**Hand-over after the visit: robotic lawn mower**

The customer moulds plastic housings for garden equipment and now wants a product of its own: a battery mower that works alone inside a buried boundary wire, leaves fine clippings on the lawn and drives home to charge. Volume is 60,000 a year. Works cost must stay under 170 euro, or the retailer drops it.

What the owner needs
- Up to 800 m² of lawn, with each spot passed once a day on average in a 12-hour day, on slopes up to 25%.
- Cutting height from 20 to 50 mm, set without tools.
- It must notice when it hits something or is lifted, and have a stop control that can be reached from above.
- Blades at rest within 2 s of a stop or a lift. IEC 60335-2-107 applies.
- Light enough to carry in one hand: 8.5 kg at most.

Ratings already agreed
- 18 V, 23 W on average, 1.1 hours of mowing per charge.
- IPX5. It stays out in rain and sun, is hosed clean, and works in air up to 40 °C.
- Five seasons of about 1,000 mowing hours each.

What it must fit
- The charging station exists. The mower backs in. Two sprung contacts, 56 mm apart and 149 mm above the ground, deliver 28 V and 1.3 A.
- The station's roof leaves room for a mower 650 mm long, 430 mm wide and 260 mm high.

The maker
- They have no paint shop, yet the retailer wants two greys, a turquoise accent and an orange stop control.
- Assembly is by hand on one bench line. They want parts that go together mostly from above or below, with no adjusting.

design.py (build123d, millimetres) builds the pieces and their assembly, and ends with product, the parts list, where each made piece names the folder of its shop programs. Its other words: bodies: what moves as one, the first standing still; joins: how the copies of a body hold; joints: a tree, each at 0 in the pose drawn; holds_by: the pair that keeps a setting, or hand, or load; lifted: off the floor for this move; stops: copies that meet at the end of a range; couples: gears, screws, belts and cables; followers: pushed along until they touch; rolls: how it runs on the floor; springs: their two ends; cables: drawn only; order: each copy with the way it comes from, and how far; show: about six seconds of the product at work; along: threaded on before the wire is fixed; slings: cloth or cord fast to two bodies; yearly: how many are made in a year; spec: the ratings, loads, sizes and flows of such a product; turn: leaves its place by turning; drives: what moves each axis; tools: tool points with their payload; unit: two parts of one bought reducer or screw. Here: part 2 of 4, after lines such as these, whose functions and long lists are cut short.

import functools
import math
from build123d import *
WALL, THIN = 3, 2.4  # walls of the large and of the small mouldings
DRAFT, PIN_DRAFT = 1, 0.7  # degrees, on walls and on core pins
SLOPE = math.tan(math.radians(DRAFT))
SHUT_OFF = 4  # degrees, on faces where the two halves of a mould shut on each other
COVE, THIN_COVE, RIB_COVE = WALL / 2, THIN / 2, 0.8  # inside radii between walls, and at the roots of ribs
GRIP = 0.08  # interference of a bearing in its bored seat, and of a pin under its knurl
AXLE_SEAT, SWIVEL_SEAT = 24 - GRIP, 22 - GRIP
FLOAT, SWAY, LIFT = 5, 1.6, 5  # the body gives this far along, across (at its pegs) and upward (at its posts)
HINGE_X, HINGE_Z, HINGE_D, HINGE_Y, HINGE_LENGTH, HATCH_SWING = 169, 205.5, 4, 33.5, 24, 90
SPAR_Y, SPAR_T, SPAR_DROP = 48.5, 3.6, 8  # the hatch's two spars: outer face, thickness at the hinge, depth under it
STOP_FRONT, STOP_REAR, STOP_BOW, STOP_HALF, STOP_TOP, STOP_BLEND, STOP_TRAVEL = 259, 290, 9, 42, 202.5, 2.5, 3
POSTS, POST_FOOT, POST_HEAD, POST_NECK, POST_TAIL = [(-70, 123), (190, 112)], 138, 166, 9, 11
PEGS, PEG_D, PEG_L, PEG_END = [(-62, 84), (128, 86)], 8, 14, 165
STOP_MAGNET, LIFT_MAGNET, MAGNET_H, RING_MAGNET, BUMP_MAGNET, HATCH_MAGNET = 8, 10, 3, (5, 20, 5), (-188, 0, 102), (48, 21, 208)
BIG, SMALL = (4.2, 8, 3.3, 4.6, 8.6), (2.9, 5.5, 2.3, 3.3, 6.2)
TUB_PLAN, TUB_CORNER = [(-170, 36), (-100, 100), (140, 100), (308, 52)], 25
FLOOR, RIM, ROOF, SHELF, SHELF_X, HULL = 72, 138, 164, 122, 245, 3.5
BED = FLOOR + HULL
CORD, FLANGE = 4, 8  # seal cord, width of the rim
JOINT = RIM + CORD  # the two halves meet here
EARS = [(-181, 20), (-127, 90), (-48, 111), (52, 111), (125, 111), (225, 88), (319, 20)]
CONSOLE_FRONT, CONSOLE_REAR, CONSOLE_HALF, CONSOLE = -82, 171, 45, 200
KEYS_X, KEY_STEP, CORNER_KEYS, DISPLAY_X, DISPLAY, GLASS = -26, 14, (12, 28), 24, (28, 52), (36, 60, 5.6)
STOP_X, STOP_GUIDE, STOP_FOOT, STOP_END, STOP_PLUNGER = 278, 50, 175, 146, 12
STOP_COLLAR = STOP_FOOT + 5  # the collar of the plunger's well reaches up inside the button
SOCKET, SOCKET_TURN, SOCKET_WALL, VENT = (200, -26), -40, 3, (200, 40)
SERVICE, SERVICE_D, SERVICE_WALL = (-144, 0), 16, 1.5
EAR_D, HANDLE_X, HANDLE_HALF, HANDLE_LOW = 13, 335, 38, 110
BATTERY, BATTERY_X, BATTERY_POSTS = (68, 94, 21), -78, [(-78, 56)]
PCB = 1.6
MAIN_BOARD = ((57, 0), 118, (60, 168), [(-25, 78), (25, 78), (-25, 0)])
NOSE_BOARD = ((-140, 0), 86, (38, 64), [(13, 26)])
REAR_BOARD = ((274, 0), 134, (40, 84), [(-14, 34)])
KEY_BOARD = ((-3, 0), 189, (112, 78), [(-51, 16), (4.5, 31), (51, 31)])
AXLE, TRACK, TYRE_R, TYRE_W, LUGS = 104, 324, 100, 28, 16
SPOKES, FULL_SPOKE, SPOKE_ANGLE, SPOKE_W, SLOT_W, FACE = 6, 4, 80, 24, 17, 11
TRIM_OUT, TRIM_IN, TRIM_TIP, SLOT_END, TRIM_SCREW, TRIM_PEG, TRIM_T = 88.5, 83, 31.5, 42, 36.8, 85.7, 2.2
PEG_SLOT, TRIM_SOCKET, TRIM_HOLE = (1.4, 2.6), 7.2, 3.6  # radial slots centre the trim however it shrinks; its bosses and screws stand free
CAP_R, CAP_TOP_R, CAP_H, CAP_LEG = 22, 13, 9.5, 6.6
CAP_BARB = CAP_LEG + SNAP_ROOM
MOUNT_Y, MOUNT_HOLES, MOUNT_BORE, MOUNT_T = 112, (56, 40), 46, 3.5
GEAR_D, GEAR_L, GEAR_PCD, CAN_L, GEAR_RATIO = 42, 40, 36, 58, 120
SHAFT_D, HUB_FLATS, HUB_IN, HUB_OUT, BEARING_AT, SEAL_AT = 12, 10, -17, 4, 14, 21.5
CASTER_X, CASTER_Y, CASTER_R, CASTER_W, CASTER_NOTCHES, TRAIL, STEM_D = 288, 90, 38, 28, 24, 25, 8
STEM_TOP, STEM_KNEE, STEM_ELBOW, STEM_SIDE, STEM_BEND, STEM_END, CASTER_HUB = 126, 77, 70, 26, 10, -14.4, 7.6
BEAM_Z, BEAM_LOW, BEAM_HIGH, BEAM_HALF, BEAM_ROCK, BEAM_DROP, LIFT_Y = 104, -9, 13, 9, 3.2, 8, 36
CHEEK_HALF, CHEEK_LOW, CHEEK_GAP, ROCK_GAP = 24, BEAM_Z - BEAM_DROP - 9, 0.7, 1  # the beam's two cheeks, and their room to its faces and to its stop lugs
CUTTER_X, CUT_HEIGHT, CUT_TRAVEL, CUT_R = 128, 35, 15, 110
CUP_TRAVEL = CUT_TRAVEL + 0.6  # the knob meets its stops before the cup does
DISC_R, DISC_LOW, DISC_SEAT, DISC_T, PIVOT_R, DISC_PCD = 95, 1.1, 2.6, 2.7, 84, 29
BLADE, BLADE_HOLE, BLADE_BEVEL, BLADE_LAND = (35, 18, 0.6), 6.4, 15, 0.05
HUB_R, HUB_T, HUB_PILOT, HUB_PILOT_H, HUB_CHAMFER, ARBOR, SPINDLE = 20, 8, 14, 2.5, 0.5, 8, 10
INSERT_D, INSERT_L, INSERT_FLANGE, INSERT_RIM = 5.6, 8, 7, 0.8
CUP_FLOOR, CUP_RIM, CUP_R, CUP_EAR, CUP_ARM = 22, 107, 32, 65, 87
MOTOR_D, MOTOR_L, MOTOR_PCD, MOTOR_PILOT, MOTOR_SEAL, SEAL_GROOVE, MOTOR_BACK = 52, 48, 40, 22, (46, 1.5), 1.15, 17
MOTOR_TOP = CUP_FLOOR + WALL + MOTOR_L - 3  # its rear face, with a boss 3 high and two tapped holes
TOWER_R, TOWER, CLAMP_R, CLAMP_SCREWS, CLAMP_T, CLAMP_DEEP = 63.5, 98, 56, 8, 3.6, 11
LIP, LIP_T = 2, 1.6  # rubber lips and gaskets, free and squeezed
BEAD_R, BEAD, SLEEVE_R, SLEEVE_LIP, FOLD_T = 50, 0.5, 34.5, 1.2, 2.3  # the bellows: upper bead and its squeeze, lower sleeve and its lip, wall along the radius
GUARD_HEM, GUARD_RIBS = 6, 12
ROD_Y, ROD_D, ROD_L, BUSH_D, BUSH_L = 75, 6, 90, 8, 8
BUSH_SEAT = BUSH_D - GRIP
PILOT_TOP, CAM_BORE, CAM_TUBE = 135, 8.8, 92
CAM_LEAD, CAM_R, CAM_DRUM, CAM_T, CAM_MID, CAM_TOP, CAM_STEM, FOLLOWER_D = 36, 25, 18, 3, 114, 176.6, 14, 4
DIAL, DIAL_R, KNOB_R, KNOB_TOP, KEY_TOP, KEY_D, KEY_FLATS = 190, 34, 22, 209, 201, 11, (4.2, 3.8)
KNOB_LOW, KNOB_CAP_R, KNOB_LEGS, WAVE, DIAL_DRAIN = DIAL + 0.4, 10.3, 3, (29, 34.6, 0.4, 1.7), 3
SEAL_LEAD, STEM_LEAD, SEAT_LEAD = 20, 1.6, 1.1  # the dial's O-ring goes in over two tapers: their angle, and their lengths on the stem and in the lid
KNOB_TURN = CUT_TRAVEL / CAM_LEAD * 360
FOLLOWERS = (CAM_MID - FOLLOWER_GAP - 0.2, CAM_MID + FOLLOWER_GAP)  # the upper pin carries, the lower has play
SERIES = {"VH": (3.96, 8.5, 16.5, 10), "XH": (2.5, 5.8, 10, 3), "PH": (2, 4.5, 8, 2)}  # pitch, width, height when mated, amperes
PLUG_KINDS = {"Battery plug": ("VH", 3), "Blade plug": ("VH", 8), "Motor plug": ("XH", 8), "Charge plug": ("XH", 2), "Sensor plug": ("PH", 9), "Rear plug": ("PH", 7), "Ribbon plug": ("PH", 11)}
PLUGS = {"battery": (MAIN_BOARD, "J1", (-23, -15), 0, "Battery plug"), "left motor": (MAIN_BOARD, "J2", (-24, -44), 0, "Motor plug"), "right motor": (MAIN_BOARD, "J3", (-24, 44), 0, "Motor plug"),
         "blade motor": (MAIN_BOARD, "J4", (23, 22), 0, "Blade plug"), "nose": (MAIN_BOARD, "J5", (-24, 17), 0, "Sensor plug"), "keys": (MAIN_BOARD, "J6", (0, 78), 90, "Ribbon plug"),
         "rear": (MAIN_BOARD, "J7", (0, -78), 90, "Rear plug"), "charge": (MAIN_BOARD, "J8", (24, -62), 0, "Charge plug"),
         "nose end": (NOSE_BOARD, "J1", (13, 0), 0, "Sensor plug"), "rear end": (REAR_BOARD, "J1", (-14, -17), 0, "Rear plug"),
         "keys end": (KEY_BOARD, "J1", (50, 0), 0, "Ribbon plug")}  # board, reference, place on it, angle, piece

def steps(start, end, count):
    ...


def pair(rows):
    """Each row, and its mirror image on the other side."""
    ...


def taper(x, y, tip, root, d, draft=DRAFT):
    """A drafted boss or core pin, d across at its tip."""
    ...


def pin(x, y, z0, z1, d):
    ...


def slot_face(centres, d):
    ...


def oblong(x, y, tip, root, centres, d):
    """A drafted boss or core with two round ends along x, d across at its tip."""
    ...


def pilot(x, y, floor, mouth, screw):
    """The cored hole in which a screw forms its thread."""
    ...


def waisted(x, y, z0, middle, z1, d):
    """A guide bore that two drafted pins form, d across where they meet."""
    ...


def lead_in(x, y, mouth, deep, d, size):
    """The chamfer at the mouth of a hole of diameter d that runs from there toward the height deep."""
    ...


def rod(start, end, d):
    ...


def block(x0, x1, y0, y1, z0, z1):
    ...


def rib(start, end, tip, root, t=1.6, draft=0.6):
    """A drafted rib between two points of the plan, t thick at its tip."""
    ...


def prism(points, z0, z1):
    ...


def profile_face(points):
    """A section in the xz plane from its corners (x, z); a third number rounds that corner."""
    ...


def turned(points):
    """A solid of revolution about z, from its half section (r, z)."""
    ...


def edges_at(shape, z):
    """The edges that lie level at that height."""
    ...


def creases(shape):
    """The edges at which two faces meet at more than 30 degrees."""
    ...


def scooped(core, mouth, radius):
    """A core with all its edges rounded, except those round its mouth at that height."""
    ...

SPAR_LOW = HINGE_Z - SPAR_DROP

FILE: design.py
def make_shell_post():
    """A rubber post that is pulled by its tails into the tub's rim and into the deck. The deck can rise on the long upper neck, so that a lifted body is sensed."""
    h, r = POST_HEAD - POST_FOOT, 6

    def end(z, s, neck, t):
        return [(a, z + s * b) for a, b in ((8, -2.5), (8, 0), (neck, 0), (neck, t), (r, t), (r, t + 0.8), (2.2, t + 4.8), (2.2, t + 3 + POST_TAIL), (1.4, t + 4 + POST_TAIL), (0, t + 4 + POST_TAIL))]

    with BuildPart() as post:
        add(turned([*end(0, -1, POST_NECK / 2, WALL)[::-1], (r, 5), (r, h - 5), *end(h, 1, POST_NECK / 2 - 0.2, THIN + LIFT)]))
    return post.part


# ---------------------------------------------------------------- the sealed chassis
def tub_face(inset, z):
    corners = [Vector(x, y) for x, y in TUB_PLAN] + [Vector(x, -y) for x, y in TUB_PLAN[::-1]]
    normals = [Vector(w.Y, -w.X) for a, b in zip(corners, corners[1:] + corners[:1]) for w in [(b - a).normalized()]]
    face = Face(Wire.make_polygon([p + (m + n) * (inset / (1 + m.dot(n))) + Vector(0, 0, z) for p, m, n in zip(corners, normals[-1:] + normals, normals)][::-1]))
    return face.fillet_2d(TUB_CORNER - inset, face.vertices())


def drafted(face, height, draft=1.5, edge=0.0):
    """A face drawn up or down with draft, and rounded at its far end."""
    solid = Solid.extrude_taper(face if face.normal_at().Z * height > 0 else -face, (0, 0, height), draft)
    return solid.fillet(edge, solid.edges().group_by(Axis.Z)[-1 if height > 0 else 0]) if edge else solid


def band(outer, inner, z0, z1):
    """A rim or wall that follows the plan of the tub between two insets."""
    return Solid.extrude(Face(tub_face(outer, z0).outer_wire(), [tub_face(inner, z0).outer_wire()]), (0, 0, z1 - z0))


def root_of(shape, z):
    """The edges where a wall stands on the flange at that height."""
    flange = max((f for f in shape.faces().filter_by(Plane.XY) if abs(f.center().Z - z) < 0.01), key=lambda f: f.area)
    return [e for wire in flange.inner_wires() for e in wire.edges()]


def tub_body(inset):
    step = profile_face([(SHELF_X - 1.5 - inset, FLOOR - 5), (SHELF_X - inset, SHELF + inset, COVE + inset), (340, SHELF + inset), (340, FLOOR - 5)])
    body = drafted(tub_face(inset, RIM), FLOOR + inset - RIM) - Solid.extrude(Pos(0, -120) * step, (0, 240, 0))
    return body.fillet(COVE + HULL - inset, creases(body) - edges_at(body, RIM))


def tower(grow, floor):
    """The room of the tower over the cutter (grow 0), or with its wall; it is rounded at its roof and where it leaves the floor."""
    r, roof, foot = TOWER_R + grow, TOWER + grow, COVE + WALL - grow
    root = r + (roof - floor) * math.tan(math.radians(1.5))
    return turned([(0, floor - 1), (root + foot, floor - 1), (root + foot, floor), (root, floor, foot), (r, roof, COVE + grow), (0, roof)])


def board_screws(board):
    (cx, cy), _, _, holes = board
    return [(cx + x, cy + y) for x, y in pair(holes)]


def clamp_screws():
    return [(CUTTER_X + p.position.X, p.position.Y) for p in PolarLocations(CLAMP_R, CLAMP_SCREWS, 180 / CLAMP_SCREWS).local_locations]


def rod_sockets(floor, mouth, chamfer_):
    """Blind sockets of the two guide rods; the left one is a slot, so that the rods can't bind."""
    d = ROD_D + 0.15
    slot = Solid.extrude(Pos(CUTTER_X, -ROD_Y, floor) * Rot(0, 0, 90) * slot_face(0.8, d), (0, 0, mouth - floor))
    return [pin(CUTTER_X, ROD_Y, floor, mouth, d), slot, *(lead_in(CUTTER_X, y, mouth, floor, d, chamfer_) for y in (ROD_Y, -ROD_Y))]


def sideways(side, y=0.0):
    """The frame of a drive: z points outward along the axle."""
    return Plane((0, side * y, AXLE), x_dir=(-side, 0, 0), z_dir=(0, side, 0))


def mount_holes():
    return [(a * MOUNT_HOLES[0] / 2, b * MOUNT_HOLES[1] / 2) for a in (1, -1) for b in (1, -1)]


def drive_bore(side):
    return sideways(side) * taper(0, 0, 90, MOUNT_Y + 60, MOUNT_BORE - 0.2, 0.5)


def beam_slot():
    """The slot of the caster beam's pin, as the slide that forms it."""
    with BuildSketch(Plane.YZ.offset(CASTER_X - 20)) as slot:
        with Locations((0, BEAM_Z - BEAM_DROP / 2)):
            SlotCenterToCenter(BEAM_DROP, STEM_D + 0.3, rotation=90)
    return Solid.extrude(slot.sketch.faces()[0], (150, 0, 0))


@functools.cache
def tub_blank():
    wall_y, cup_stop = TUB_PLAN[1][1], CUT_HEIGHT - CUP_TRAVEL + CUP_EAR
    with BuildPart() as tub:
        add(tub_body(0))
        add(band(-FLANGE, WALL / 2, RIM - WALL, RIM))
        fillet(root_of(tub.part, RIM - WALL), COVE)
        add(tub_body(HULL), mode=Mode.SUBTRACT)
        add([drafted(Face(tub_face(a, RIM).outer_wire(), [tub_face(b, RIM).outer_wire()]), CORD, 0.6) for a, b in ((1.2, HULL), (-5, -3.2))])  # groove of the seal
        add([boss for x, y in pair(EARS) for boss in (pin(x, y, RIM - WALL, RIM, EAR_D), taper(x, y, JOINT, RIM - 1, BIG[4]), taper(x, y, JOINT - 18, RIM - 1, BIG[4] - 0.4))])
        tail = TUB_PLAN[-1][0]  # the carrying handle, open below
        handle = block(tail - 3, HANDLE_X + 0.3, -HANDLE_HALF - 1.8, HANDLE_HALF + 1.8, RIM - WALL, RIM) + rib((HANDLE_X - HULL / 2, -HANDLE_HALF - 1.2), (HANDLE_X - HULL / 2, HANDLE_HALF + 1.2), HANDLE_LOW, RIM - WALL, HULL)
        handle += [rib((tail - 3, y), (HANDLE_X - 1, y), SHELF + 4, RIM - 1, 2.8) for y in (HANDLE_HALF, -HANDLE_HALF)]
        add(handle.fillet(COVE, [e for e in handle.edges() if tail < e.center().X < HANDLE_X - 1 and abs(e.center().Y) < HANDLE_HALF and SHELF + 5 < e.center().Z < RIM - 1]))
        add([pilot(x, y, JOINT - 15.5, JOINT, BIG) for x, y in pair(EARS)], mode=Mode.SUBTRACT)
        for x, y in pair(POSTS):  # lugs of the rubber posts
            foot = tub_face(-2, 0).outer_wire().closest_points((x, y, 0))[0]
            add([rib((foot.X, foot.Y), (x, y), RIM, RIM - WALL, 17.8, 0), pin(x, y, RIM - WALL, RIM, 18)])
            add([pin(x, y, RIM - 5, RIM + 1, POST_NECK), lead_in(x, y, RIM, 0, POST_NECK, 0.7)], mode=Mode.SUBTRACT)
        # the tower over the cutter
        add(Pos(CUTTER_X, 0) * tower(WALL, BED))
        add([taper(CUTTER_X, y, cup_stop, BED - 1, 11.4) for y in (ROD_Y, -ROD_Y)] + [taper(x, y, TOWER + 12, TOWER + 1, SMALL[4]) for x, y in clamp_screws()])
        add([Pos(CUTTER_X, 0) * tower(0, FLOOR), pin(CUTTER_X, 0, TOWER - 1, TOWER + 5, 2 * CUP_R + 8)], mode=Mode.SUBTRACT)
        add(rod_sockets(BED, cup_stop, 0.7) + [pilot(x, y, TOWER + 10.2, TOWER, SMALL) for x, y in clamp_screws()], mode=Mode.SUBTRACT)
        # posts of the boards and the battery
        high = MAIN_BOARD[1]
        add([post for x, y in board_screws(MAIN_BOARD) for post in (taper(x, y, high - 9, BED - 1, 8.6), taper(x, y, high, high - 10, SMALL[4]))])
        add([core for x, y in board_screws(MAIN_BOARD) for core in (taper(x, y, high - 11.5, FLOOR - 1, 4.6), pilot(x, y, high - 9, high, SMALL))], mode=Mode.SUBTRACT)
        for board, base in ((NOSE_BOARD, BED), (REAR_BOARD, SHELF + HULL)):
            add([taper(x, y, board[1], base - 1, SMALL[4]) for x, y in board_screws(board)])
            add([pilot(x, y, base, board[1], SMALL) for x, y in board_screws(board)], mode=Mode.SUBTRACT)
        add([taper(x, y, BED + BATTERY[2], BED - 1, BIG[4]) for x, y in pair(BATTERY_POSTS)])
        add([pilot(x, y, BED - 0.5, BED + BATTERY[2], BIG) for x, y in pair(BATTERY_POSTS)], mode=Mode.SUBTRACT)
        a, b = BATTERY[0] / 2 + 1.2, BATTERY[1] / 2 + 1.2
        add([rib((BATTERY_X + s * a, -30), (BATTERY_X + s * a, 30), BED + 6, BED - 1) for s in (1, -1)] + [rib((BATTERY_X - 24, s * b), (BATTERY_X + 24, s * b), BED + 12, BED - 1) for s in (1, -1)])
        add([rib((-30, y), (24, y), BED + 4, BED - 1) for y in (-60, -20, 20, 60)] + [rib((CUTTER_X + TOWER_R + 1, y), (SHELF_X - 2.5, y), BED + 6, BED - 1) for y in (-14, 14)])
        add([pin(*SERVICE, FLOOR - 1, BED, SERVICE_D), taper(*SERVICE, FLOOR + SERVICE_WALL, BED + 1, SERVICE_D + 7)], mode=Mode.SUBTRACT)  # under the USB socket
        for side in (1, -1):  # collar and bosses of a drive
            add([sideways(side) * taper(0, 0, MOUNT_Y - LIP_T, wall_y - 2.4, MOUNT_BORE + 7)] + [sideways(side) * taper(x, y, MOUNT_Y, wall_y - 2.4, BIG[4]) for x, y in mount_holes()])
            add([sideways(side) * pilot(x, y, MOUNT_Y - 13.4, MOUNT_Y, BIG) for x, y in mount_holes()], mode=Mode.SUBTRACT)
        for s in (1, -1):  # cheeks of the caster beam
            x = CASTER_X + s * (BEAM_HALF + CHEEK_GAP + HULL / 2)
            add(rib((x, -CHEEK_HALF), (x, CHEEK_HALF), CHEEK_LOW, SHELF + 1, HULL))
            fillet([e for e in edges_at(tub.part, SHELF) if abs(e.center().X - x) < HULL and abs(e.center().Y) < CHEEK_HALF + 1 and e.length < 50], RIB_COVE)
            add([rib((x, y), (x + s * 5, y), BEAM_Z - 10, SHELF + 2, 2) for y in (-21, -9, 9, 21)])
    return tub.part


def make_tub():
    with BuildPart() as tub:
        add(tub_blank())
        add([drive_bore(1), drive_bore(-1), beam_slot()], mode=Mode.SUBTRACT)
    return tub.part


def console_face(inset, z):
    half = CONSOLE_HALF - inset
    face = Face(Wire.make_polygon([(CONSOLE_FRONT + inset, -half, z), (CONSOLE_REAR - inset, -half, z), (CONSOLE_REAR - inset, half, z), (CONSOLE_FRONT + inset, half, z)]))
    return face.fillet_2d(half - 4, face.vertices())


def lid_body(inset):
    nose = TUB_PLAN[0][0] - 4
    ramp = profile_face([(nose, JOINT - 1), (nose, JOINT + 8 - inset), (nose + 56, ROOF - inset, 30 - inset), (340, ROOF - inset), (340, JOINT - 1)])
    body = scooped(drafted(tub_face(inset, JOINT), ROOF + 1 - JOINT, 2) & Solid.extrude(Pos(0, -120) * ramp, (0, 240, 0)), JOINT, COVE + HULL - inset)
    thin = inset * THIN / HULL
    body += drafted(console_face(thin - 1, ROOF - HULL - 1), CONSOLE - thin - ROOF + HULL + 1, 1.5, 3.4 - thin)
    return body.fillet(COVE + thin, root_of(body, ROOF - inset))


def key_places():
    arrows = [(KEYS_X + p.position.X, p.position.Y) for p in PolarLocations(KEY_STEP, 4).local_locations]
    return [(KEYS_X, 0), *arrows, *((KEYS_X + a * CORNER_KEYS[0], b * CORNER_KEYS[1]) for a in (1, -1) for b in (1, -1))]


def key_faces(gap, z):
    """Nine keys: confirm, four arrows round it, and power, start, menu and mode in the corners."""
    with BuildSketch(Plane((KEYS_X, 0, z))) as keys:
        with GridLocations(2 * CORNER_KEYS[0], 2 * CORNER_KEYS[1] - 2, 2, 2):
            RectangleRounded(15 + 2 * gap, 16 + 2 * gap, 2 + gap)
        Circle(KEY_STEP + 9 - gap, mode=Mode.SUBTRACT)
        Circle(KEY_STEP + 5.5 + gap)
        Circle(KEY_STEP - 4.5 - gap, mode=Mode.SUBTRACT)
        for angle in (45, -45):
            Rectangle(2 * KEY_STEP + 14, 3 - 2 * gap, rotation=angle, mode=Mode.SUBTRACT)
        Circle(6.5 + gap)
    return keys.sketch.faces()

def make_lid():
    under, rod_top = CONSOLE - THIN, BED + ROD_L
    with BuildPart() as lid:
        add(lid_body(0))
        add(band(-FLANGE, WALL / 2, JOINT, JOINT + WALL))  # rim
        fillet(root_of(lid.part, JOINT + WALL), COVE)
        add(lid_body(HULL), mode=Mode.SUBTRACT)
        add([band(-2, 0, JOINT - 1.3, JOINT)] + [pin(x, y, JOINT, JOINT + WALL, EAR_D) for x, y in pair(EARS)])  # tongue, ears
        add([pin(x, y, JOINT - 1, JOINT + 4, BIG[3]) for x, y in pair(EARS)], mode=Mode.SUBTRACT)
        cup_stop = CUT_HEIGHT + CUP_TRAVEL + CUP_RIM  # sockets of the guide rods
        add([taper(CUTTER_X, y, z, ROOF - 1, 11.4) for y in (ROD_Y, -ROD_Y) for z in (cup_stop, rod_top + 2.5)])
        for x, y in pair(PEGS):  # pens in which the pegs of the floating body move freely
            run, wide = PEG_L + 2 * (FLOAT - SWAY), PEG_D + 2 * SWAY
            pen = oblong(x, y, ROOF + 10, ROOF, run, wide + 4.7) + oblong(x, y, ROOF, ROOF - 1, run, wide + 5.2 + 2 * THIN_COVE)
            add(pen.fillet(THIN_COVE, root_of(pen, ROOF)))
            add([scooped(oblong(x, y, ROOF, ROOF + 10, run, wide), ROOF + 10, RIB_COVE), rib((x, y), (x, y + math.copysign(wide, y)), ROOF, ROOF + 11, 2)], mode=Mode.SUBTRACT)  # with a drain
        add(rod_sockets(rod_top + 0.2, cup_stop, 1.4), mode=Mode.SUBTRACT)
        for y in (SPAR_Y - SPAR_T / 2, SPAR_T / 2 - SPAR_Y):  # the open hatch leans on these
            face = HINGE_X - SPAR_DROP - 0.15
            add([rib((face - 10, y), (face, y), SPAR_LOW - 1, ROOF - 1, SPAR_T), rib((face - 5, y), (face + 15, y), SPAR_LOW - 13, ROOF - 1, SPAR_T - 0.6)])
        # the dial: well, collar, seat of the O-ring, end stops and ticks
        add(Pos(CUTTER_X, 0) * turned([(0, CAM_TOP), (10.1, CAM_TOP), (10.3, DIAL - 5.6), (11.4, DIAL - 5.6), (11.5, DIAL - THIN, THIN_COVE), (DIAL_R + THIN, DIAL - THIN, THIN_COVE + THIN),
                                       (DIAL_R + THIN + 0.35, under, THIN_COVE), (DIAL_R + THIN + 1.6, under), (DIAL_R + THIN + 1.6, under + 1), (0, under + 1)]))
        add(rib((CUTTER_X + DIAL_R - 3, 0), (CONSOLE_REAR - 1.2, 0), DIAL - THIN, under + 1, DIAL_DRAIN + 2 * THIN))  # rain runs out of the well to the rear
        seat = CAM_STEM / 2 + 2.1
        room = turned([(0, DIAL - 3.4), (seat, DIAL - 3.4), (seat, DIAL - SEAT_LEAD, 1), (seat + SEAT_LEAD * math.tan(math.radians(SEAL_LEAD)), DIAL, 0.2), (DIAL_R, DIAL, THIN_COVE), (DIAL_R + 0.4, CONSOLE + 1), (0, CONSOLE + 1)])
        add([Pos(CUTTER_X, 0) * room, taper(CUTTER_X, 0, DIAL, 170, CAM_STEM + 0.25, PIN_DRAFT)], mode=Mode.SUBTRACT)
        add(lead_in(CUTTER_X, 0, CAM_TOP, DIAL, CAM_STEM + 0.6, 1.8), mode=Mode.SUBTRACT)  # finds the cam's stem as the lid goes on
        add(rib((CUTTER_X + DIAL_R - 2, 0), (CONSOLE_REAR + 4, 0), DIAL, CONSOLE + 1, DIAL_DRAIN), mode=Mode.SUBTRACT)
        stop_r = KNOB_R + 2.8
        for s in (1, -1):
            angle = math.radians(180 + s * KNOB_TURN) + s * math.asin(4.1 / stop_r)
            add(taper(CUTTER_X + stop_r * math.cos(angle), stop_r * math.sin(angle), DIAL + 3, DIAL - 1, 4))
        add([Pos(CUTTER_X, 0) * Rot(0, 0, 180 + a) * block(28, 32.5, -0.6, 0.6, DIAL - 0.5, DIAL + 1) for a in steps(-KNOB_TURN, KNOB_TURN, 6)], mode=Mode.SUBTRACT)
        # keypad and display
        add([Solid.extrude(f, (0, 0, 4)) for f in key_faces(0.3, under - 1)], mode=Mode.SUBTRACT)
        add([rib((KEYS_X - 12, s * 38.8), (KEYS_X + 12, s * 38.8), under - 2, under + 0.5) for s in (1, -1)] + [rib((KEYS_X + s * 23.8, -8), (KEYS_X + s * 23.8, 8), under - 2, under + 0.5) for s in (1, -1)])
        pane = lambda a, b, z0, z1: block(DISPLAY_X - a / 2, DISPLAY_X + a / 2, -b / 2, b / 2, z0, z1)
        add(pane(GLASS[0] + 3, GLASS[1] + 3, PANE_Z, under + 0.5))
        add([pane(*DISPLAY, PANE_Z, CONSOLE + 1), pane(GLASS[0] + 0.4, GLASS[1] + 0.4, PANE_Z, PANE_Z + WINDOW_PANE[2] + 0.7 * PANE_GASKET)], mode=Mode.SUBTRACT)
        add([taper(x, y, KEY_BOARD[1] + PCB, under + 0.5, SMALL[4]) for x, y in board_screws(KEY_BOARD)])
        add([pilot(x, y, under + 1.4, KEY_BOARD[1] + PCB, SMALL) for x, y in board_screws(KEY_BOARD)], mode=Mode.SUBTRACT)
        # the stop button's two posts, and its blind well with a collar against rain and hose water
        well, floor = lambda d, z: Pos(STOP_X, 0, z) * Rot(0, 0, 90) * slot_face(1, d), STOP_END - STOP_TRAVEL
        add([drafted(well(STOP_PLUNGER + 5.4, ROOF - 1), floor - THIN - ROOF + 1, DRAFT), drafted(well(STOP_PLUNGER + 5.8, ROOF - 1), STOP_COLLAR - ROOF + 1, DRAFT)])
        add([taper(STOP_X, y, STOP_FOOT + THIN, ROOF - 1, SMALL[4], PIN_DRAFT) for y in (STOP_GUIDE, -STOP_GUIDE)])
        add([drafted(well(STOP_PLUNGER + 1, STOP_COLLAR + 1), floor - STOP_COLLAR - 1, PIN_DRAFT)] + [pilot(STOP_X, y, ROOF + 2, STOP_FOOT + THIN, SMALL) for y in (STOP_GUIDE, -STOP_GUIDE)], mode=Mode.SUBTRACT)
        add([pin(*SOCKET, ROOF - 4, ROOF + 1, 10.2), pin(*SOCKET, ROOF - 5, ROOF - SOCKET_WALL, 18), pin(*VENT, ROOF - 4, ROOF + 1, 8)], mode=Mode.SUBTRACT)  # M8 panel socket, vent
    return lid.part


def make_keymat():
    low, high = KEY_BOARD[1] + PCB, CONSOLE - THIN
    with BuildPart() as mat:
        add(drafted(Pos(KEYS_X, 0, low) * rounded(46, 76, 6), high - low, DRAFT))
        add(drafted(Pos(KEYS_X, 0, low) * rounded(42, 70, 4), high - low - 1.4, DRAFT), mode=Mode.SUBTRACT)
        add([Solid.extrude(f, (0, 0, THIN + 1.2)) for f in key_faces(0, high)])
        add(Pos(KEYS_X, 0, high) * Solid.extrude(Face(rounded(45.2, 75.2, 5.6).outer_wire(), [rounded(43.6, 73.6, 4.8).outer_wire()]), (0, 0, 0.8)))  # the board squeezes this lip against the lid
        add([taper(x, y, low + 5.25, high - 1, 4) for x, y in key_places()])  # pips over the switches
    return mat.part


def rounded(a, b, r):
    face = Face.make_rect(a, b)
    return face.fillet_2d(r, face.vertices())


WINDOW_PANE, PANE_CORNER, PANE_GASKET = (*GLASS[:2], 1), 2, 2
PANE_Z = KEY_BOARD[1] + PCB + GLASS[2]  # the display presses pane and gasket into their rebate


def make_display_window():
    with BuildPart() as pane:
        with BuildSketch():
            RectangleRounded(*WINDOW_PANE[:2], PANE_CORNER)
        extrude(amount=WINDOW_PANE[2])
    return pane.part


def make_window_gasket():
    with BuildPart() as gasket:
        with BuildSketch():
            RectangleRounded(*WINDOW_PANE[:2], PANE_CORNER)
            RectangleRounded(*DISPLAY, PANE_CORNER / 2, mode=Mode.SUBTRACT)
        extrude(amount=PANE_GASKET)
    return gasket.part


def make_battery_bracket():
    a, b = BATTERY[0] / 2, BATTERY_POSTS[0][1]
    with BuildPart() as bracket:
        with BuildSketch() as cross:
            Rectangle(26, 2 * b + 14)
            Rectangle(2 * a + 5, 44)
            fillet(cross.vertices(), 4)
            with Locations((0, b), (0, -b)):
                Circle(BIG[3] / 2, mode=Mode.SUBTRACT)
        extrude(amount=THIN)
        add([rib((s * (a + 1.4), -16), (s * (a + 1.4), 16), -7, 1, 1.8) for s in (1, -1)])  # lips over the pack's long sides
        add([rib((x, 8 - b), (x, b - 8), THIN + 4, 1) for x in (-9, 9)])
    return bracket.part


def board_blank(board, chamfer_=0.0):
    _, _, (a, b), holes = board
    with BuildPart() as pcb:
        with BuildSketch() as outline:
            Rectangle(a, b)
            if chamfer_:
                chamfer(outline.vertices().group_by(Axis.X)[0], chamfer_)
            with Locations(*pair(holes)):
                Circle(1.6, mode=Mode.SUBTRACT)
        extrude(amount=PCB)
    return pcb.part


KEY_BOARD_CHAMFER, NOSE_BOARD_CHAMFER = 9, 4


def make_main_board():
    with BuildPart() as pcb:
        add(board_blank(MAIN_BOARD))
        for name in ("battery", "blade motor"):  # holes for the thick pins of the two power sockets
            _, _, place, _, piece = PLUGS[name]
            series, ways = PLUG_KINDS[piece]
            with Locations(place), GridLocations(0, SERIES[series][0], 1, ways):
                Hole(0.85)
    return pcb.part


def make_nose_board():
    return board_blank(NOSE_BOARD, NOSE_BOARD_CHAMFER)


def make_rear_board():
    return board_blank(REAR_BOARD)


def make_key_board():
    return board_blank(KEY_BOARD, KEY_BOARD_CHAMFER)


# ---------------------------------------------------------------- wheels and their drives; z points outward
def around(shape, count, start=0.0):
    return [Rot(0, 0, start + k * 360 / count) * shape for k in range(count)]


def hexagon(flats, z0, z1):
    r = flats / math.sqrt(3)
    return prism([(r * math.sin(k * math.pi / 3), r * math.cos(k * math.pi / 3)) for k in range(6)], z0, z1)


def knob_key(play, z0, z1):
    """The drafted key between height cam and knob; its two unequal flats fit one way only."""
    key = taper(0, 0, z1, z0, KEY_D + play + 2 * SLOPE * (KEY_TOP - z1))
    for s, flat in zip((1, -1), KEY_FLATS):
        key = key.split(Plane((s * (flat + play / 2), 0, KEY_TOP), z_dir=(s, 0, SLOPE)), keep=Keep.BOTTOM)
    return key


def wheel_pocket(grow, floor):
    """The sunken field between two spokes."""
    half = math.pi / SPOKES

    def edge(inset, z):
        r, apex = TRIM_IN - 1.5 - inset, (SPOKE_W / 2 + 1.5 + inset) / math.sin(half)
        run = math.sqrt(r * r - (apex * math.sin(half)) ** 2) - apex * math.cos(half)
        a, b = [(apex + run * math.cos(half), s * run * math.sin(half), z) for s in (-1, 1)]
        face = Face(Wire([Edge.make_line((apex, 0, z), a), Edge.make_three_point_arc(a, (r, 0, z), b), Edge.make_line(b, (apex, 0, z))]))
        face = face.fillet_2d(11 - inset, face.vertices().sort_by(Axis.X)[:1])
        return face.outer_wire()

    return Rot(0, 0, 180 / SPOKES) * Solid.make_loft([edge(5 - grow * 0.75, floor), edge(-grow * 0.6, FACE - grow * 0.9)], ruled=True)


def trim_slot(width, z=0.0):
    return Pos(SLOT_END + SLOT_W / 2 + 40, 0, z) * slot_face(80, width)


def make_wheel():
    wall = 3.6
    w, under = TYRE_W / 2, FACE - wall
    with BuildPart() as wheel:
        add(turned([(0, HUB_IN), (8.6, HUB_IN), (9, HUB_OUT - wall), (18, HUB_OUT - wall), (18.4, under), (CAP_R + 0.6, under), (CAP_R + 0.5, FACE - CAP_LEG), (CAP_R + 2.2, FACE - CAP_LEG), (CAP_R + 2.3, under),
                    (TRIM_OUT + 3, under), (TRIM_OUT + 3.8, w - wall), (TYRE_R - 4.2, w - wall), (TYRE_R - 3.7, -w), (TYRE_R - 0.4, -w), (TYRE_R, 0), (TYRE_R - 0.3, w - 2), (TYRE_R - 2, w - 0.3),
                    (TRIM_OUT + 1.3, w - 0.3), (TRIM_OUT + 0.4, FACE), (15, FACE), (14.6, HUB_OUT), (0, HUB_OUT)]))
        add(around(wheel_pocket(wall, 2 - wall), SPOKES))
        for start, end in ((7, TRIM_SCREW - 4.6), (TRIM_SCREW + 4.6, TYRE_R - 2)):  # ribs behind the spokes
            add(around(rib((start, 0), (end, 0), -12, (HUB_OUT - 1) if start < 10 else FACE - 0.3, 2.2), SPOKES))
        add(around(rib((16.4, 0), (TRIM_SCREW - 4.6, 0), HUB_OUT - 1, under + 1, 2.6), SPOKES) + around(taper(TRIM_SCREW, 0, 0.8, under + 1, 10.4), SPOKES))
        add(around(wheel_pocket(0, 2), SPOKES) + around(taper(TRIM_SCREW, 0, 3, FACE + 1, TRIM_SOCKET), SPOKES), mode=Mode.SUBTRACT)
        island = Solid.extrude(trim_slot(SLOT_W - 0.6, FACE - 1), (0, 0, 2.4)) & pin(0, 0, 0, 20, 2 * TRIM_OUT + 2.6)
        add([s for k, s in enumerate(around(island, SPOKES)) if k != FULL_SPOKE])
        peg_slot = Solid.extrude(Pos(TRIM_PEG, 0, under - 1) * slot_face(*PEG_SLOT), (0, 0, wall + 2))
        add(around(pin(TRIM_SCREW, 0, 0, 4, TRIM_HOLE), SPOKES) + around(peg_slot, SPOKES, 180 / SPOKES), mode=Mode.SUBTRACT)
        add(around(sector(CAP_R - 2.8, CAP_R + 0.4, 12, under - 0.5, FACE + 1), SPOKES, 180 / SPOKES), mode=Mode.SUBTRACT)  # eyes for the cap's legs
        add(hexagon(HUB_FLATS + 0.15, HUB_IN - 1, HUB_OUT + 1), mode=Mode.SUBTRACT)
        for s in (1, -1):  # two staggered rows of lugs
            tooth = lambda z, g: Wire.make_polygon([(TYRE_R - 1, -3 + g, z), (AXLE - g, -1.5 + g, z), (AXLE - g, 1.5 - g, z), (TYRE_R - 1, 3 - g, z)])
            add(around(Solid.make_loft([tooth(0, 0), tooth(s * (w - 2.2), 0.25)], ruled=True), LUGS, 270 - SPOKE_ANGLE + (s > 0) * 180 / LUGS))
    return wheel.part


def sector(r0, r1, half, z0, z1):
    return Rot(0, 0, -half) * Solid.revolve(Face(Wire.make_polygon([(r0, 0, z0), (r1, 0, z0), (r1, 0, z1), (r0, 0, z1)])), 2 * half, Axis.Z)


def make_wheel_trim():
    """One band that loops round five spokes and fills the sixth."""
    with BuildPart() as trim:
        with BuildSketch() as loops:
            Circle(TRIM_OUT)
            Circle(TRIM_IN, mode=Mode.SUBTRACT)
            add(around(Pos(TRIM_TIP + SPOKE_W / 2 + 40, 0) * slot_face(80, SPOKE_W), SPOKES))
            Circle(TRIM_OUT, mode=Mode.INTERSECT)
            add([s for k, s in enumerate(around(trim_slot(SLOT_W), SPOKES)) if k != FULL_SPOKE], mode=Mode.SUBTRACT)
            fillet([v for v in loops.vertices() if abs(math.hypot(v.X, v.Y) - TRIM_IN) < 0.01 and len([e for e in loops.edges() if e.geom_type == GeomType.LINE and e.distance_to(v) < 0.01])], 1.4)
            fillet([v for v in loops.vertices() if abs(math.hypot(v.X, v.Y) - TRIM_OUT) < 0.01 and len([e for e in loops.edges() if e.geom_type == GeomType.LINE and e.distance_to(v) < 0.01])], 3)
        extrude(amount=TRIM_T)
        chamfer(trim.edges().group_by(Axis.Z)[-1], 0.7)
        add(around(taper(TRIM_SCREW, 0, 3 - FACE, 0.5, SMALL[4]), SPOKES) + around(taper(TRIM_PEG, 0, -2.6, 0.5, 2.3), SPOKES, 180 / SPOKES))
        add(around(pilot(TRIM_SCREW, 0, 0.4, 3 - FACE, SMALL), SPOKES), mode=Mode.SUBTRACT)
    return trim.part


def cap_leg():
    return rib((CAP_R - 4, 0), (CAP_R + 3, 0), -CAP_BARB - 3, 0.5, 5.9, SHUT_OFF)


def make_hub_cap():
    with BuildPart() as cap:
        with BuildSketch(Plane.XZ) as half:
            Polygon((0, CAP_H), (CAP_TOP_R + 1, CAP_H - 0.5), (CAP_R, 1.5), (CAP_R + 0.1, 0), (CAP_R - 1.8, 0), (CAP_R - 1.9, 0.8), (CAP_TOP_R + 0.3, CAP_H - 2.3), (0, CAP_H - 1.9), align=None)
            fillet([v for v in half.vertices() if abs(v.X - CAP_TOP_R) < 1.5], 3.5)
        revolve(axis=Axis.Z)
        leg = [(CAP_R - 1.75, 0.4), (CAP_R - 1.3, -CAP_BARB - 2.6), (CAP_R - 0.1, -CAP_BARB - 2.6), (CAP_R + 1, -CAP_BARB - 0.5), (CAP_R + 1, -CAP_BARB), (CAP_R + 0.22, -CAP_BARB), (CAP_R + 0.1, 0), (CAP_R - 0.5, 0.4)]
        add(around(turned(leg) & cap_leg(), SPOKES, 180 / SPOKES))  # snap legs
    return cap.part


def make_axle_housing(stock=0.0):
    """Carries the gearmotor, the output bearing and the shaft seal; the bearing's seat is moulded with stock and then bored"""
    end, seat = SEAL_AT + 7.5, AXLE_SEAT / 2 - stock
    with BuildPart() as housing:
        with BuildSketch():
            RectangleRounded(MOUNT_HOLES[0] + 13, MOUNT_HOLES[1] + 15, 7)
        extrude(amount=MOUNT_T, taper=DRAFT)
        add([taper(0, 0, end, 1, 28.4), taper(0, 0, -7, 1, MOUNT_BORE - 0.4, 0.5)])
        fillet(root_of(housing.part, MOUNT_T), COVE)
        add(around(taper(GEAR_PCD / 2, 0, MOUNT_T, MOUNT_T + 3, 6.2), 4), mode=Mode.SUBTRACT)  # seats of the screws' heads
        fin = Solid.make_loft([Wire.make_polygon([(13, -t, z), (r, -t, z), (r, t, z), (13, t, z)]) for r, t, z in ((27, 1.2, MOUNT_T - 1), (15.5, 0.85, end - 3))], ruled=True)
        add(around(fin, 4, 45))
        add(turned([(0, -8), (GEAR_D / 2 + 0.2, -8), (GEAR_D / 2 + 0.05, 0, 0.6), (12.5, 0), (12.2, BEARING_AT - 0.6), (seat, BEARING_AT), (seat, BEARING_AT + 6), (10, BEARING_AT + 6), (10, SEAL_AT), (11, SEAL_AT),
                    (11, end - 0.5), (11.5, end), (0, end)]), mode=Mode.SUBTRACT)
        add([pin(x, y, -1, 5, BIG[3]) for x, y in mount_holes()] + around(pin(GEAR_PCD / 2, 0, 0, 5, 3.3), 4), mode=Mode.SUBTRACT)
    return housing.part


GASKET = (MOUNT_BORE + 8, MOUNT_BORE, LIP)


def make_drive_gasket():
    with BuildPart() as gasket:
        with BuildSketch():
            Circle(GASKET[0] / 2)
            Circle(GASKET[1] / 2, mode=Mode.SUBTRACT)
        extrude(amount=GASKET[2])
    return gasket.part


def make_wheel_gearbox():
    with BuildPart() as case:
        add(turned([(3, -GEAR_L), (GEAR_D / 2, -GEAR_L), (GEAR_D / 2, -0.5), (GEAR_D / 2 - 0.5, 0), (7.05, 0), (7.05, -10), (17, -10), (17, -GEAR_L + 3), (3, -GEAR_L + 3)]))
        add(around(pin(GEAR_PCD / 2, 0, -8, 0, 3), 4), mode=Mode.SUBTRACT)
    return case.part


def make_wheel_motor():
    r, z0, z1 = GEAR_D / 2, -GEAR_L - CAN_L, -GEAR_L
    with BuildPart() as can:
        add(turned([(0, z0 - 3), (7, z0 - 3), (8, z0), (r - 2, z0), (r, z0 + 2), (r, z1), (2.55, z1), (2.55, z1 - 6), (10.4, z1 - 6), (10.4, z0 + 9), (2.55, z0 + 9), (2.55, z0), (0, z0)]))
        add(block(10, 17, -7, 7, z0 - 4, z0 + 1))  # socket of the lead
    return can.part


def make_wheel_rotor():
    z0, z1 = -GEAR_L - CAN_L, -GEAR_L
    with BuildPart() as rotor:
        add(turned([(0, z0 + 0.1), (2.5, z0 + 0.1), (2.5, z0 + 9.2), (10, z0 + 9.2), (10, z1 - 6.2), (2.5, z1 - 6.2), (2.5, z1 + 3.5), (4, z1 + 3.5), (4, z1 + 10), (0, z1 + 10)]))
    return rotor.part


def make_wheel_shaft():
    """Planet carrier and output shaft of the gearmotor; its teeth aren't drawn."""
    hub = TRACK / 2 - MOUNT_Y
    with BuildPart() as shaft:
        add(turned([(0, 10.5 - GEAR_L), (16.8, 10.5 - GEAR_L), (16.8, -10.1), (7, -10.1), (7, BEARING_AT), (SHAFT_D / 2, BEARING_AT), (SHAFT_D / 2, hub + HUB_IN - 0.2), (SHAFT_D / 2 - 0.2, hub + HUB_IN), (0, hub + HUB_IN)]))
        add([hexagon(HUB_FLATS, hub + HUB_IN, hub + HUB_OUT), pin(0, 0, hub, hub + HUB_OUT + 12.5, 8)])  # the washer seats on the hexagon
    return shaft.part


# ---------------------------------------------------------------- casters
def make_caster_wheel():
    w, r = CASTER_W / 2, CASTER_R
    with BuildPart() as wheel:
        add(turned([(4.2, 0), (4.3, CASTER_HUB), (7.1, CASTER_HUB), (7.4, -7.6), (15, -7.6), (17, -w + THIN), (r - 5, -w + THIN), (r - 3.2, -w + 5), (r - 2.8, w), (r - 0.6, w), (r, 0), (r - 0.3, -w + 5), (r - 1.5, -w + 1.8), (r - 4.5, -w),
                    (25, -w), (24.5, -w + 0.6), (23.5, -w + 0.6), (23, -w), (15.6, -w), (13.6, -10), (4.32, -10)]))
        add(around(rib((6.5, 0), (r - 2.4, 0), CASTER_HUB - 1, -8.5) + rib((15.4, 0), (r - 2.8, 0), -8.5, -w + 1.5, 1.9), 6))
        add(around(taper(r + 0.9, 0, 0, w + 1, 3, 2) + taper(r + 0.9, 0, 0, -w - 1, 3, 2), CASTER_NOTCHES, 180 / CASTER_NOTCHES), mode=Mode.SUBTRACT)  # tread
    return wheel.part


def stem_corners():
    """The stem runs down the swivel axis, round the wheel, and through it as its axle."""
    return [Vector(0, 0, STEM_TOP), Vector(0, 0, STEM_KNEE), Vector(0, STEM_SIDE, STEM_ELBOW), Vector(-TRAIL, STEM_SIDE, CASTER_R), Vector(-TRAIL, STEM_END, CASTER_R)]


def make_caster_stem():
    corners = stem_corners()
    edges, last = [], corners[0]
    for a, b, c in zip(corners, corners[1:], corners[2:]):
        into, out = (b - a).normalized(), (c - b).normalized()
        reach = STEM_BEND * math.tan(math.radians(into.get_angle(out)) / 2)
        edges += [Edge.make_line(last, b - into * reach), Edge.make_tangent_arc(b - into * reach, into, b + out * reach)]
        last = b + out * reach
    with BuildPart() as stem:
        with BuildSketch(Plane.XY.offset(STEM_TOP)):
            Circle(STEM_D / 2)
        sweep(path=Wire(edges + [Edge.make_line(last, corners[-1])]))
        chamfer([e for f in stem.faces().filter_by(GeomType.PLANE) for e in f.edges()], 0.5)
    return stem.part


def make_caster_beam(stock=0.0):
    """A channel that rocks on a central pin, with two bearings at each end, whose seats are moulded with stock and then bored"""
    seat = SWIVEL_SEAT / 2 - stock
    lead_in = 3 * (11.4 - seat)
    pad = SHELF - BEAM_Z - (LIFT_Y + LIFT_MAGNET / 2 + 2) * math.tan(math.radians(BEAM_ROCK))
    lug, reach = CHEEK_HALF + ROCK_GAP + WALL / 2, BEAM_HALF + CHEEK_GAP + HULL
    pockets = [(10, lug - 1.7), (lug + 1.7, 54), (56, CASTER_Y - 13)]
    with BuildPart() as beam:
        add(rib((0, -CASTER_Y), (0, CASTER_Y), BEAM_HIGH, BEAM_LOW, 2 * BEAM_HALF - 0.5, PIN_DRAFT))
        for s in (1, -1):
            add([taper(0, s * CASTER_Y, BEAM_HIGH, BEAM_LOW, 27.6), taper(0, s * LIFT_Y, pad, BEAM_HIGH - 1, LIFT_MAGNET + 4)])
            add(Pos(0, s * CASTER_Y) * turned([(0, BEAM_LOW), (11.4, BEAM_LOW), (seat, BEAM_LOW + lead_in), (seat, BEAM_LOW + 7), (9.7, BEAM_LOW + 7), (10, BEAM_HIGH - 7), (seat, BEAM_HIGH - 7), (seat, BEAM_HIGH - lead_in),
                                               (11.4, BEAM_HIGH), (0, BEAM_HIGH)]), mode=Mode.SUBTRACT)
            add(pin(0, s * LIFT_Y, BEAM_HIGH - 1.5, pad + 1, LIFT_MAGNET + 0.2), mode=Mode.SUBTRACT)
        for a, b in [(-8, 8), *pockets, *((-far, -near) for near, far in pockets)]:
            add(scooped(rib((0, a + 0.3), (0, b - 0.3), BEAM_HIGH - WALL, BEAM_LOW - 1, 2 * (BEAM_HALF - WALL) - 0.4, PIN_DRAFT), BEAM_LOW - 1, COVE), mode=Mode.SUBTRACT)
        for y in (lug, -lug):  # stop lugs: they meet the cheeks' edges over the whole drop, so that the beam can't lever on a pad and tilt further
            add([rib((-reach, y), (reach, y), tip, BEAM_LOW, WALL, PIN_DRAFT) for tip in (CHEEK_LOW - BEAM_Z, BEAM_HIGH - WALL)])
        add(beam_bore(), mode=Mode.SUBTRACT)
    return beam.part


def beam_bore():
    return rod((-BEAM_HALF - 0.5, 0, 0), (90, 0, 0), STEM_D - GRIP)


# ---------------------------------------------------------------- cutter and height setting
def follower_bores():
    return [rod((CUP_R - 3, 0, z), (120, 0, z), FOLLOWER_D - GRIP) for z in FOLLOWERS]


def make_motor_cup(stock=0.0):
    """Hangs on the cam by two pins, and slides on the rods in two long ears with a bush at each end; their seats are moulded with stock and then reamed."""
    flare = (CUP_RIM - CUP_FLOOR) * SLOPE
    with BuildPart() as cup:
        add(taper(0, 0, CUP_FLOOR, CUP_RIM, 2 * CUP_R))
        for s in (1, -1):
            add([taper(0, s * ROD_Y, CUP_EAR, CUP_RIM, BUSH_D + 4.4, 0.6), *(rib((a * 12, s * (CUP_R - 3)), (a * 3.6, s * (ROD_Y - 3.6)), CUP_ARM, CUP_RIM, 1.8) for a in (1, -1))])
        fillet([e for e in creases(cup.part) if CUP_ARM + 1 < e.center().Z < CUP_RIM - 1 and abs(e.center().Y) < CUP_R + 2], THIN_COVE)  # roots of the arms
        add(rib((CUP_R - 1, 0), (CUP_R + 8, 0), CUP_RIM - 3, CUP_RIM, 8.2) + rib((CUP_R + flare - 2.1, 0), (CUP_R + 7.8, 0), FOLLOWERS[1] + 4.2, CUP_RIM, 7.9))  # holds the two followers
        room = turned([(0, CUP_FLOOR + WALL), (CUP_R - THIN, CUP_FLOOR + WALL, COVE), (CUP_R - THIN + flare - WALL * SLOPE, CUP_RIM), (0, CUP_RIM)])
        add([room, pin(0, 0, CUP_FLOOR - 1, CUP_FLOOR + 4, MOTOR_PILOT + 0.2)], mode=Mode.SUBTRACT)
        add(around(pin(MOTOR_PCD / 2, 0, CUP_FLOOR - 1, CUP_FLOOR + 4, 4.4), 6) + follower_bores(), mode=Mode.SUBTRACT)
        r, z = MOTOR_SEAL[0] / 2 - 0.05, CUP_FLOOR + WALL - SEAL_GROOVE
        add(turned([(r, z), (r + 2, z), (r + 2, z + 2), (r, z + 2)]), mode=Mode.SUBTRACT)  # groove of the motor's O-ring
        for y in (ROD_Y, -ROD_Y):
            add(waisted(0, y, CUP_EAR, (CUP_EAR + CUP_RIM) / 2, CUP_RIM, BUSH_SEAT - 2 * stock) if stock else pin(0, y, CUP_EAR, CUP_RIM, BUSH_SEAT), mode=Mode.SUBTRACT)
            add([lead_in(0, y, CUP_EAR, CUP_RIM, BUSH_SEAT, 0.4), lead_in(0, y, CUP_RIM, CUP_EAR, BUSH_SEAT, 0.4)], mode=Mode.SUBTRACT)
    return cup.part


def make_cam_pilot():
    """A cross-shaped post on the back of the blade motor. It keeps the height cam upright and centred until the lid is on."""
    seat, roof = MOTOR_TOP + THIN, MOTOR_TOP + 3 + THIN
    with BuildPart() as post:
        add([Rot(0, 0, 90) * oblong(0, 0, seat, MOTOR_TOP, 2 * MOTOR_BACK, 9), turned([(0, MOTOR_TOP), (13.4, MOTOR_TOP), (12.4, roof), (0, roof)])])
        half = CAM_BORE / 2 - 0.35
        cross = [rib((-half * a, -half * b), (half * a, half * b), PILOT_TOP, roof - 1, 1.5, 0.55) for a, b in ((1, 0), (0, 1))]
        add((cross[0] + cross[1]) & turned([(0, MOTOR_TOP), (8, MOTOR_TOP), (8, PILOT_TOP - 6), (2, PILOT_TOP), (0, PILOT_TOP)]))
        add([turned([(0, MOTOR_TOP), (11.1, MOTOR_TOP), (10.07, MOTOR_TOP + 3.1), (0, MOTOR_TOP + 3.1)]), *around(pin(MOTOR_BACK, 0, MOTOR_TOP, roof, SMALL[3]), 2, 90)], mode=Mode.SUBTRACT)
    return post.part


def make_blade_motor():
    r, z0 = MOTOR_D / 2, CUP_FLOOR + WALL
    z1, bore = z0 + MOTOR_L, SPINDLE / 2 + 0.05
    with BuildPart() as can:
        add(turned([(bore, z0 - 2.5), (MOTOR_PILOT / 2, z0 - 2.5), (MOTOR_PILOT / 2, z0), (r - 1, z0), (r, z0 + 1), (r, MOTOR_TOP - 2), (r - 2, MOTOR_TOP), (11, MOTOR_TOP), (10, z1), (0, z1), (0, z1 - 2), (bore, z1 - 2),
                    (bore, z1 - 10), (13.4, z1 - 10), (13.4, z0 + 9), (bore, z0 + 9)]))
        add(around(pin(MOTOR_PCD / 2, 0, z0, z0 + 8, 4), 6) + around(pin(MOTOR_BACK, 0, MOTOR_TOP - 7, MOTOR_TOP, 3), 2, 90), mode=Mode.SUBTRACT)
    return can.part


def make_blade_rotor():
    z0 = CUP_FLOOR + WALL
    z1, tip, shoulder, r = z0 + MOTOR_L, DISC_SEAT + DISC_T - HUB_PILOT_H, DISC_SEAT + DISC_T + HUB_T, SPINDLE / 2
    with BuildPart() as rotor:
        add(turned([(0, tip), (ARBOR / 2 - 0.5, tip), (ARBOR / 2, tip + 0.5), (ARBOR / 2, shoulder), (r, shoulder), (r, z0 + 9.2), (13, z0 + 9.2), (13, z1 - 10.2), (r, z1 - 10.2), (r, z1 - 2.1), (0, z1 - 2.1)]))
        add(block(ARBOR / 2 - 0.5, 6, -4, 4, tip + 3, tip + 9), mode=Mode.SUBTRACT)  # flat for the set screw
    return rotor.part


def make_disc_hub():
    with BuildPart() as hub:
        with BuildSketch(Plane.XZ) as half:
            Polygon((ARBOR / 2, -HUB_PILOT_H), (HUB_PILOT / 2, -HUB_PILOT_H), (HUB_PILOT / 2, 0), (HUB_R, 0), (HUB_R, HUB_T), (ARBOR / 2, HUB_T), align=None)
            chamfer([v for v in half.vertices() if v.X > HUB_R - 0.1 or v.Y < -1 or v.Y > 1], HUB_CHAMFER)
        revolve(axis=Axis.Z)
        add(around(pin(DISC_PCD / 2, 0, -1, HUB_T + 1, 4), 3, 60) + [rod((0, 0, HUB_T / 2), (HUB_R + 1, 0, HUB_T / 2), 4)], mode=Mode.SUBTRACT)
    return hub.part

def make_blade_disc():
    low = [(HUB_PILOT / 2 + 0.05, DISC_SEAT), (26, DISC_SEAT), (68, DISC_LOW), (DISC_R, DISC_LOW)]
    with BuildPart() as disc:
        add(turned(low + [(r, z + DISC_T) for r, z in low[::-1]]))
        add(around(taper(PIVOT_R, 0, DISC_LOW + INSERT_L + 2.5, DISC_LOW + 1, 2 * INSERT_D), 3) + around(rib((58, 0), (PIVOT_R - 4, 0), 7, DISC_LOW + 2), 3))
        seat = pin(PIVOT_R, 0, 0, DISC_LOW + INSERT_L + 0.5, INSERT_D) + pin(PIVOT_R, 0, 0, DISC_LOW + INSERT_RIM, INSERT_FLANGE)
        add(around(seat, 3) + around(pin(DISC_PCD / 2, 0, 0, 10, 4.4), 3, 60), mode=Mode.SUBTRACT)
    return disc.part


BLADE_BACK = BLADE[0] - (math.sqrt(CUT_R ** 2 - (BLADE[1] / 2) ** 2) - PIVOT_R)


def make_blade():
    """A razor blade with two ground edges, round its pivot hole."""
    length, width, t = BLADE
    bevel = (t - BLADE_LAND) / math.tan(math.radians(BLADE_BEVEL))
    with BuildPart() as blade:
        with BuildSketch(Plane.YZ.offset(-BLADE_BACK)):
            Polygon((-width / 2, 0), (width / 2, 0), (width / 2, BLADE_LAND), (width / 2 - bevel, t), (bevel - width / 2, t), (-width / 2, BLADE_LAND), align=None)
        extrude(amount=length)
        add(pin(0, 0, -1, 2, BLADE_HOLE), mode=Mode.SUBTRACT)
    return blade.part


BLADE_SCREW = (10, 2.8, 6, 7.5, 3, 2)  # head, its height, shoulder, thread length, socket, its depth


def make_blade_screw():
    head, high, shoulder, thread, socket, depth = BLADE_SCREW
    with BuildPart() as screw:
        add(turned([(0, -high), (head / 2 - 1, -high), (head / 2, -high + 1), (head / 2, 0), (shoulder / 2, 0), (shoulder / 2, DISC_LOW), (2, DISC_LOW), (2, DISC_LOW + thread - 0.4), (1.6, DISC_LOW + thread), (0, DISC_LOW + thread)]))
        with BuildSketch(Plane.XY.offset(-high)):
            RegularPolygon(socket / 2, 6, major_radius=False)
        extrude(amount=depth, mode=Mode.SUBTRACT)
    return screw.part


def driver_notch():
    """The gap in the guard's rim through which a straight driver reaches the hub's set screw."""
    return rib((CUT_R - 2, 0), (CUT_R + 4, 0), DISC_SEAT + DISC_T + HUB_T / 2 + 3.2, GUARD_HEM - 1, 6.4, 3)


def make_guard():
    """A ribbed bowl; its collar closes round the sleeve of the bellows."""
    z, lip, roof = CUP_FLOOR, CUP_FLOOR - SLEEVE_LIP, CUP_FLOOR - 1.6
    with BuildPart() as guard:
        add(turned([(8, z), (27.4, z), (27.6, lip), (SLEEVE_R, lip), (SLEEVE_R + 0.05, z + 4.2), (SLEEVE_R + 0.8, z + 5), (SLEEVE_R + 2.2, z + 5), (SLEEVE_R + THIN, roof), (CUT_R - 2, 17.2), (CUT_R + 1.6, 14.8),
                    (CUT_R + 2, GUARD_HEM), (CUT_R - 0.2, GUARD_HEM), (CUT_R - 0.6, 13.4), (CUT_R - 3, 14.8), (38, roof - 2.5), (26, roof - 2.5), (24.6, z - WALL), (8, z - WALL)]))
        add(around(rib((26.4, 0), (72, 0), 13, roof - 2.1, 1.5), GUARD_RIBS, 180 / GUARD_RIBS))
        add(around(pin(MOTOR_PCD / 2, 0, 10, 25, 4.4), 3) + around(pin(MOTOR_PCD / 2, 0, 10, 25, 8.4), 3, 60) + [driver_notch()], mode=Mode.SUBTRACT)
    return guard.part


def bellows_line():
    """The outer face of the folds, from the sleeve on the cup up to the lip under the tower."""
    return [(46.5 if k % 2 else 38.5 if k else SLEEVE_R, z) for k, z in enumerate(steps(CUP_FLOOR + 6, TOWER - CUT_HEIGHT - 5, 6))]


def make_bellows():
    """Each end seals on a narrow bead: the lower one between cup and guard, the upper one between tower and ring."""
    folds, high, z = bellows_line(), TOWER - CUT_HEIGHT, CUP_FLOOR
    top_, bore = high - 0.2, SLEEVE_R - FOLD_T
    upper = [(BEAD_R + 1.2, top_), (BEAD_R + 0.5, high + BEAD), (BEAD_R - 0.5, high + BEAD), (BEAD_R - 1.2, top_)]
    lower = [(bore, z + 3.8), (CUP_R - BEAD, z + 3), (CUP_R - BEAD, z + 2), (bore, z + 1.2)]
    with BuildPart() as bellows:
        add(turned([(28, z - SLEEVE_LIP), (SLEEVE_R, z - SLEEVE_LIP), *folds, (folds[-1][0], high - LIP_T), (BEAD_R + 2, high - LIP_T), (BEAD_R + 2, top_), *upper, (folds[-1][0] - FOLD_T, top_),
                    *[(r - FOLD_T, h) for r, h in folds[::-1]], *lower, (bore, z), (28, z)]))
    return bellows.part


def make_bellows_ring():
    """A ribbed channel, stiff enough to press the bead evenly between its screws."""
    inner, outer, cove = BEAD_R - 2.2, TOWER_R - COVE - 0.2, 1
    with BuildPart() as clamp:
        add(turned([(inner, -LIP_T), (BEAD_R + 2.5, -LIP_T, 0.4), (BEAD_R + 2.6, 0), (outer, 0), (outer - 0.15, -CLAMP_DEEP), (outer - 1.8, -CLAMP_DEEP), (outer - 1.95, -CLAMP_T),
                    (inner + 2.4, -CLAMP_T), (inner + 2.25, -CLAMP_DEEP), (inner + 0.15, -CLAMP_DEEP)]))
        add(around(rib((inner + 1.5, 0), (outer - 1, 0), -CLAMP_DEEP, 0.5 - CLAMP_T), 2 * CLAMP_SCREWS, 90 / CLAMP_SCREWS))
        fillet([e for e in clamp.edges() if -CLAMP_DEEP + 1 < e.center().Z < 0.01 - CLAMP_T and inner + 1 < math.hypot((e @ 0.5).X, (e @ 0.5).Y) < outer - 1], cove)  # floor and corners of each pocket
        add(around(pin(CLAMP_R, 0, -5, 1, SMALL[3]), CLAMP_SCREWS, 180 / CLAMP_SCREWS), mode=Mode.SUBTRACT)
    return clamp.part


CAM_SPAN = KNOB_TURN + 19


def cam_loft(section, span=CAM_SPAN):
    """A solid lofted once round the cam through sections (r, z), given the height of the ledge there."""
    return Solid.make_loft([Rot(0, 0, a) * profile_face(section(CUT_HEIGHT + CAM_MID + a * CAM_LEAD / 360)).outer_wire() for a in steps(-span, span, 27)])


def drum(z):
    return CAM_DRUM + (CAM_TOP - z) * SLOPE


def cam_gap():
    """The drafted gap between the two ends of the drum."""
    spread = math.tan(math.radians(180 - CAM_SPAN + 1))
    wedge = lambda z, g: Wire.make_polygon([(x, s * (g - x * spread), z) for x, s in ((-6, 1), (-70, 1), (-70, -1), (-6, -1))])
    return Solid.make_loft([wedge(CAM_TOP - THIN, 0), wedge(CAM_TOP - THIN - 80, 80 * math.tan(math.radians(SHUT_OFF)))], ruled=True)


def make_height_cam():
    """A drum whose lower edge is one turn of a helical ledge; the cup's two pins straddle it, and its inner tube stands on the pilot."""
    foot, plate, shoulder = CUT_HEIGHT + CAM_TUBE, CAM_TOP - THIN, DIAL + 0.6
    tube, stem, bore = CAM_BORE / 2 + 2.3, (CAM_STEM - 0.05) / 2, CAM_DRUM - THIN
    with BuildPart() as cam:
        add(cam_loft(lambda z: [(drum(z) - THIN, z - CAM_T / 2), (CAM_R, z - CAM_T / 2), (CAM_R, z + CAM_T / 2), (drum(z), z + CAM_T / 2, THIN_COVE), (CAM_DRUM, plate + 0.5),
                                (CAM_DRUM - 1, plate + 2), (bore - 3, plate + 2), (bore - 3, plate + 0.3), (bore, plate - 0.5, THIN_COVE)]))
        add(cam_gap(), mode=Mode.SUBTRACT)
        add(turned([(0, foot), (tube, foot), (tube + 0.5, plate, THIN_COVE), (CAM_DRUM - 0.5, plate), (CAM_DRUM - 0.5, CAM_TOP), (stem + 0.17, CAM_TOP, THIN_COVE),
                    (stem + 0.02, shoulder - STEM_LEAD, 1), (stem - STEM_LEAD * math.tan(math.radians(SEAL_LEAD)), shoulder, 0.2), (0, shoulder)]))  # tube, plate, and stem with its lead-in
        add(knob_key(0, shoulder, KEY_TOP - 0.3))
        add([taper(0, 0, DIAL - 2.6, foot - 1, CAM_BORE, 0.6), lead_in(0, 0, foot, DIAL, CAM_BORE + 1.3, 0.6), pilot(0, 0, DIAL - 1, KEY_TOP - 0.3, BIG)], mode=Mode.SUBTRACT)
    return cam.part


def make_knob():
    web = KEY_TOP + THIN
    with BuildPart() as knob:
        add(turned([(0, KNOB_LOW), (KNOB_R, KNOB_LOW), (KNOB_R - 0.1, DIAL + 2), (13.4, DIAL + 5.5), (13, KNOB_TOP), (0, KNOB_TOP)]))
        add(rib((-KNOB_R + 1.5, 0), (KNOB_R - 1.5, 0), KNOB_TOP - 3, DIAL + 1, 3.6, DRAFT) + rib((-KNOB_R - 5, 0), (-KNOB_R + 2, 0), DIAL + 3.4, KNOB_LOW, 4.1, DRAFT))  # wings and pointer
        r, seat = WAVE[1] / 2 + 0.2, DIAL + WAVE[3]  # the wave washer lies here
        add(turned([(8.2, DIAL - 1), (r + 0.1, DIAL - 1), (r, seat), (WAVE[0] / 2 - 0.5, seat), (11.3, DIAL + 4), (11.15, KEY_TOP), (8.4, KEY_TOP)]), mode=Mode.SUBTRACT)
        add([pin(0, 0, DIAL - 1, DIAL + 0.6, 16.6), knob_key(0.1, DIAL, KEY_TOP), pin(0, 0, DIAL, KNOB_TOP, BIG[3]), taper(0, 0, web, KNOB_TOP + 1, 2 * KNOB_CAP_R + 0.4, PIN_DRAFT)], mode=Mode.SUBTRACT)
        add(around(sector(8.7, KNOB_CAP_R + 0.2, 20, KEY_TOP - 0.5, web + 0.5), KNOB_LEGS, 90), mode=Mode.SUBTRACT)  # eyes for the cap's legs
    return knob.part
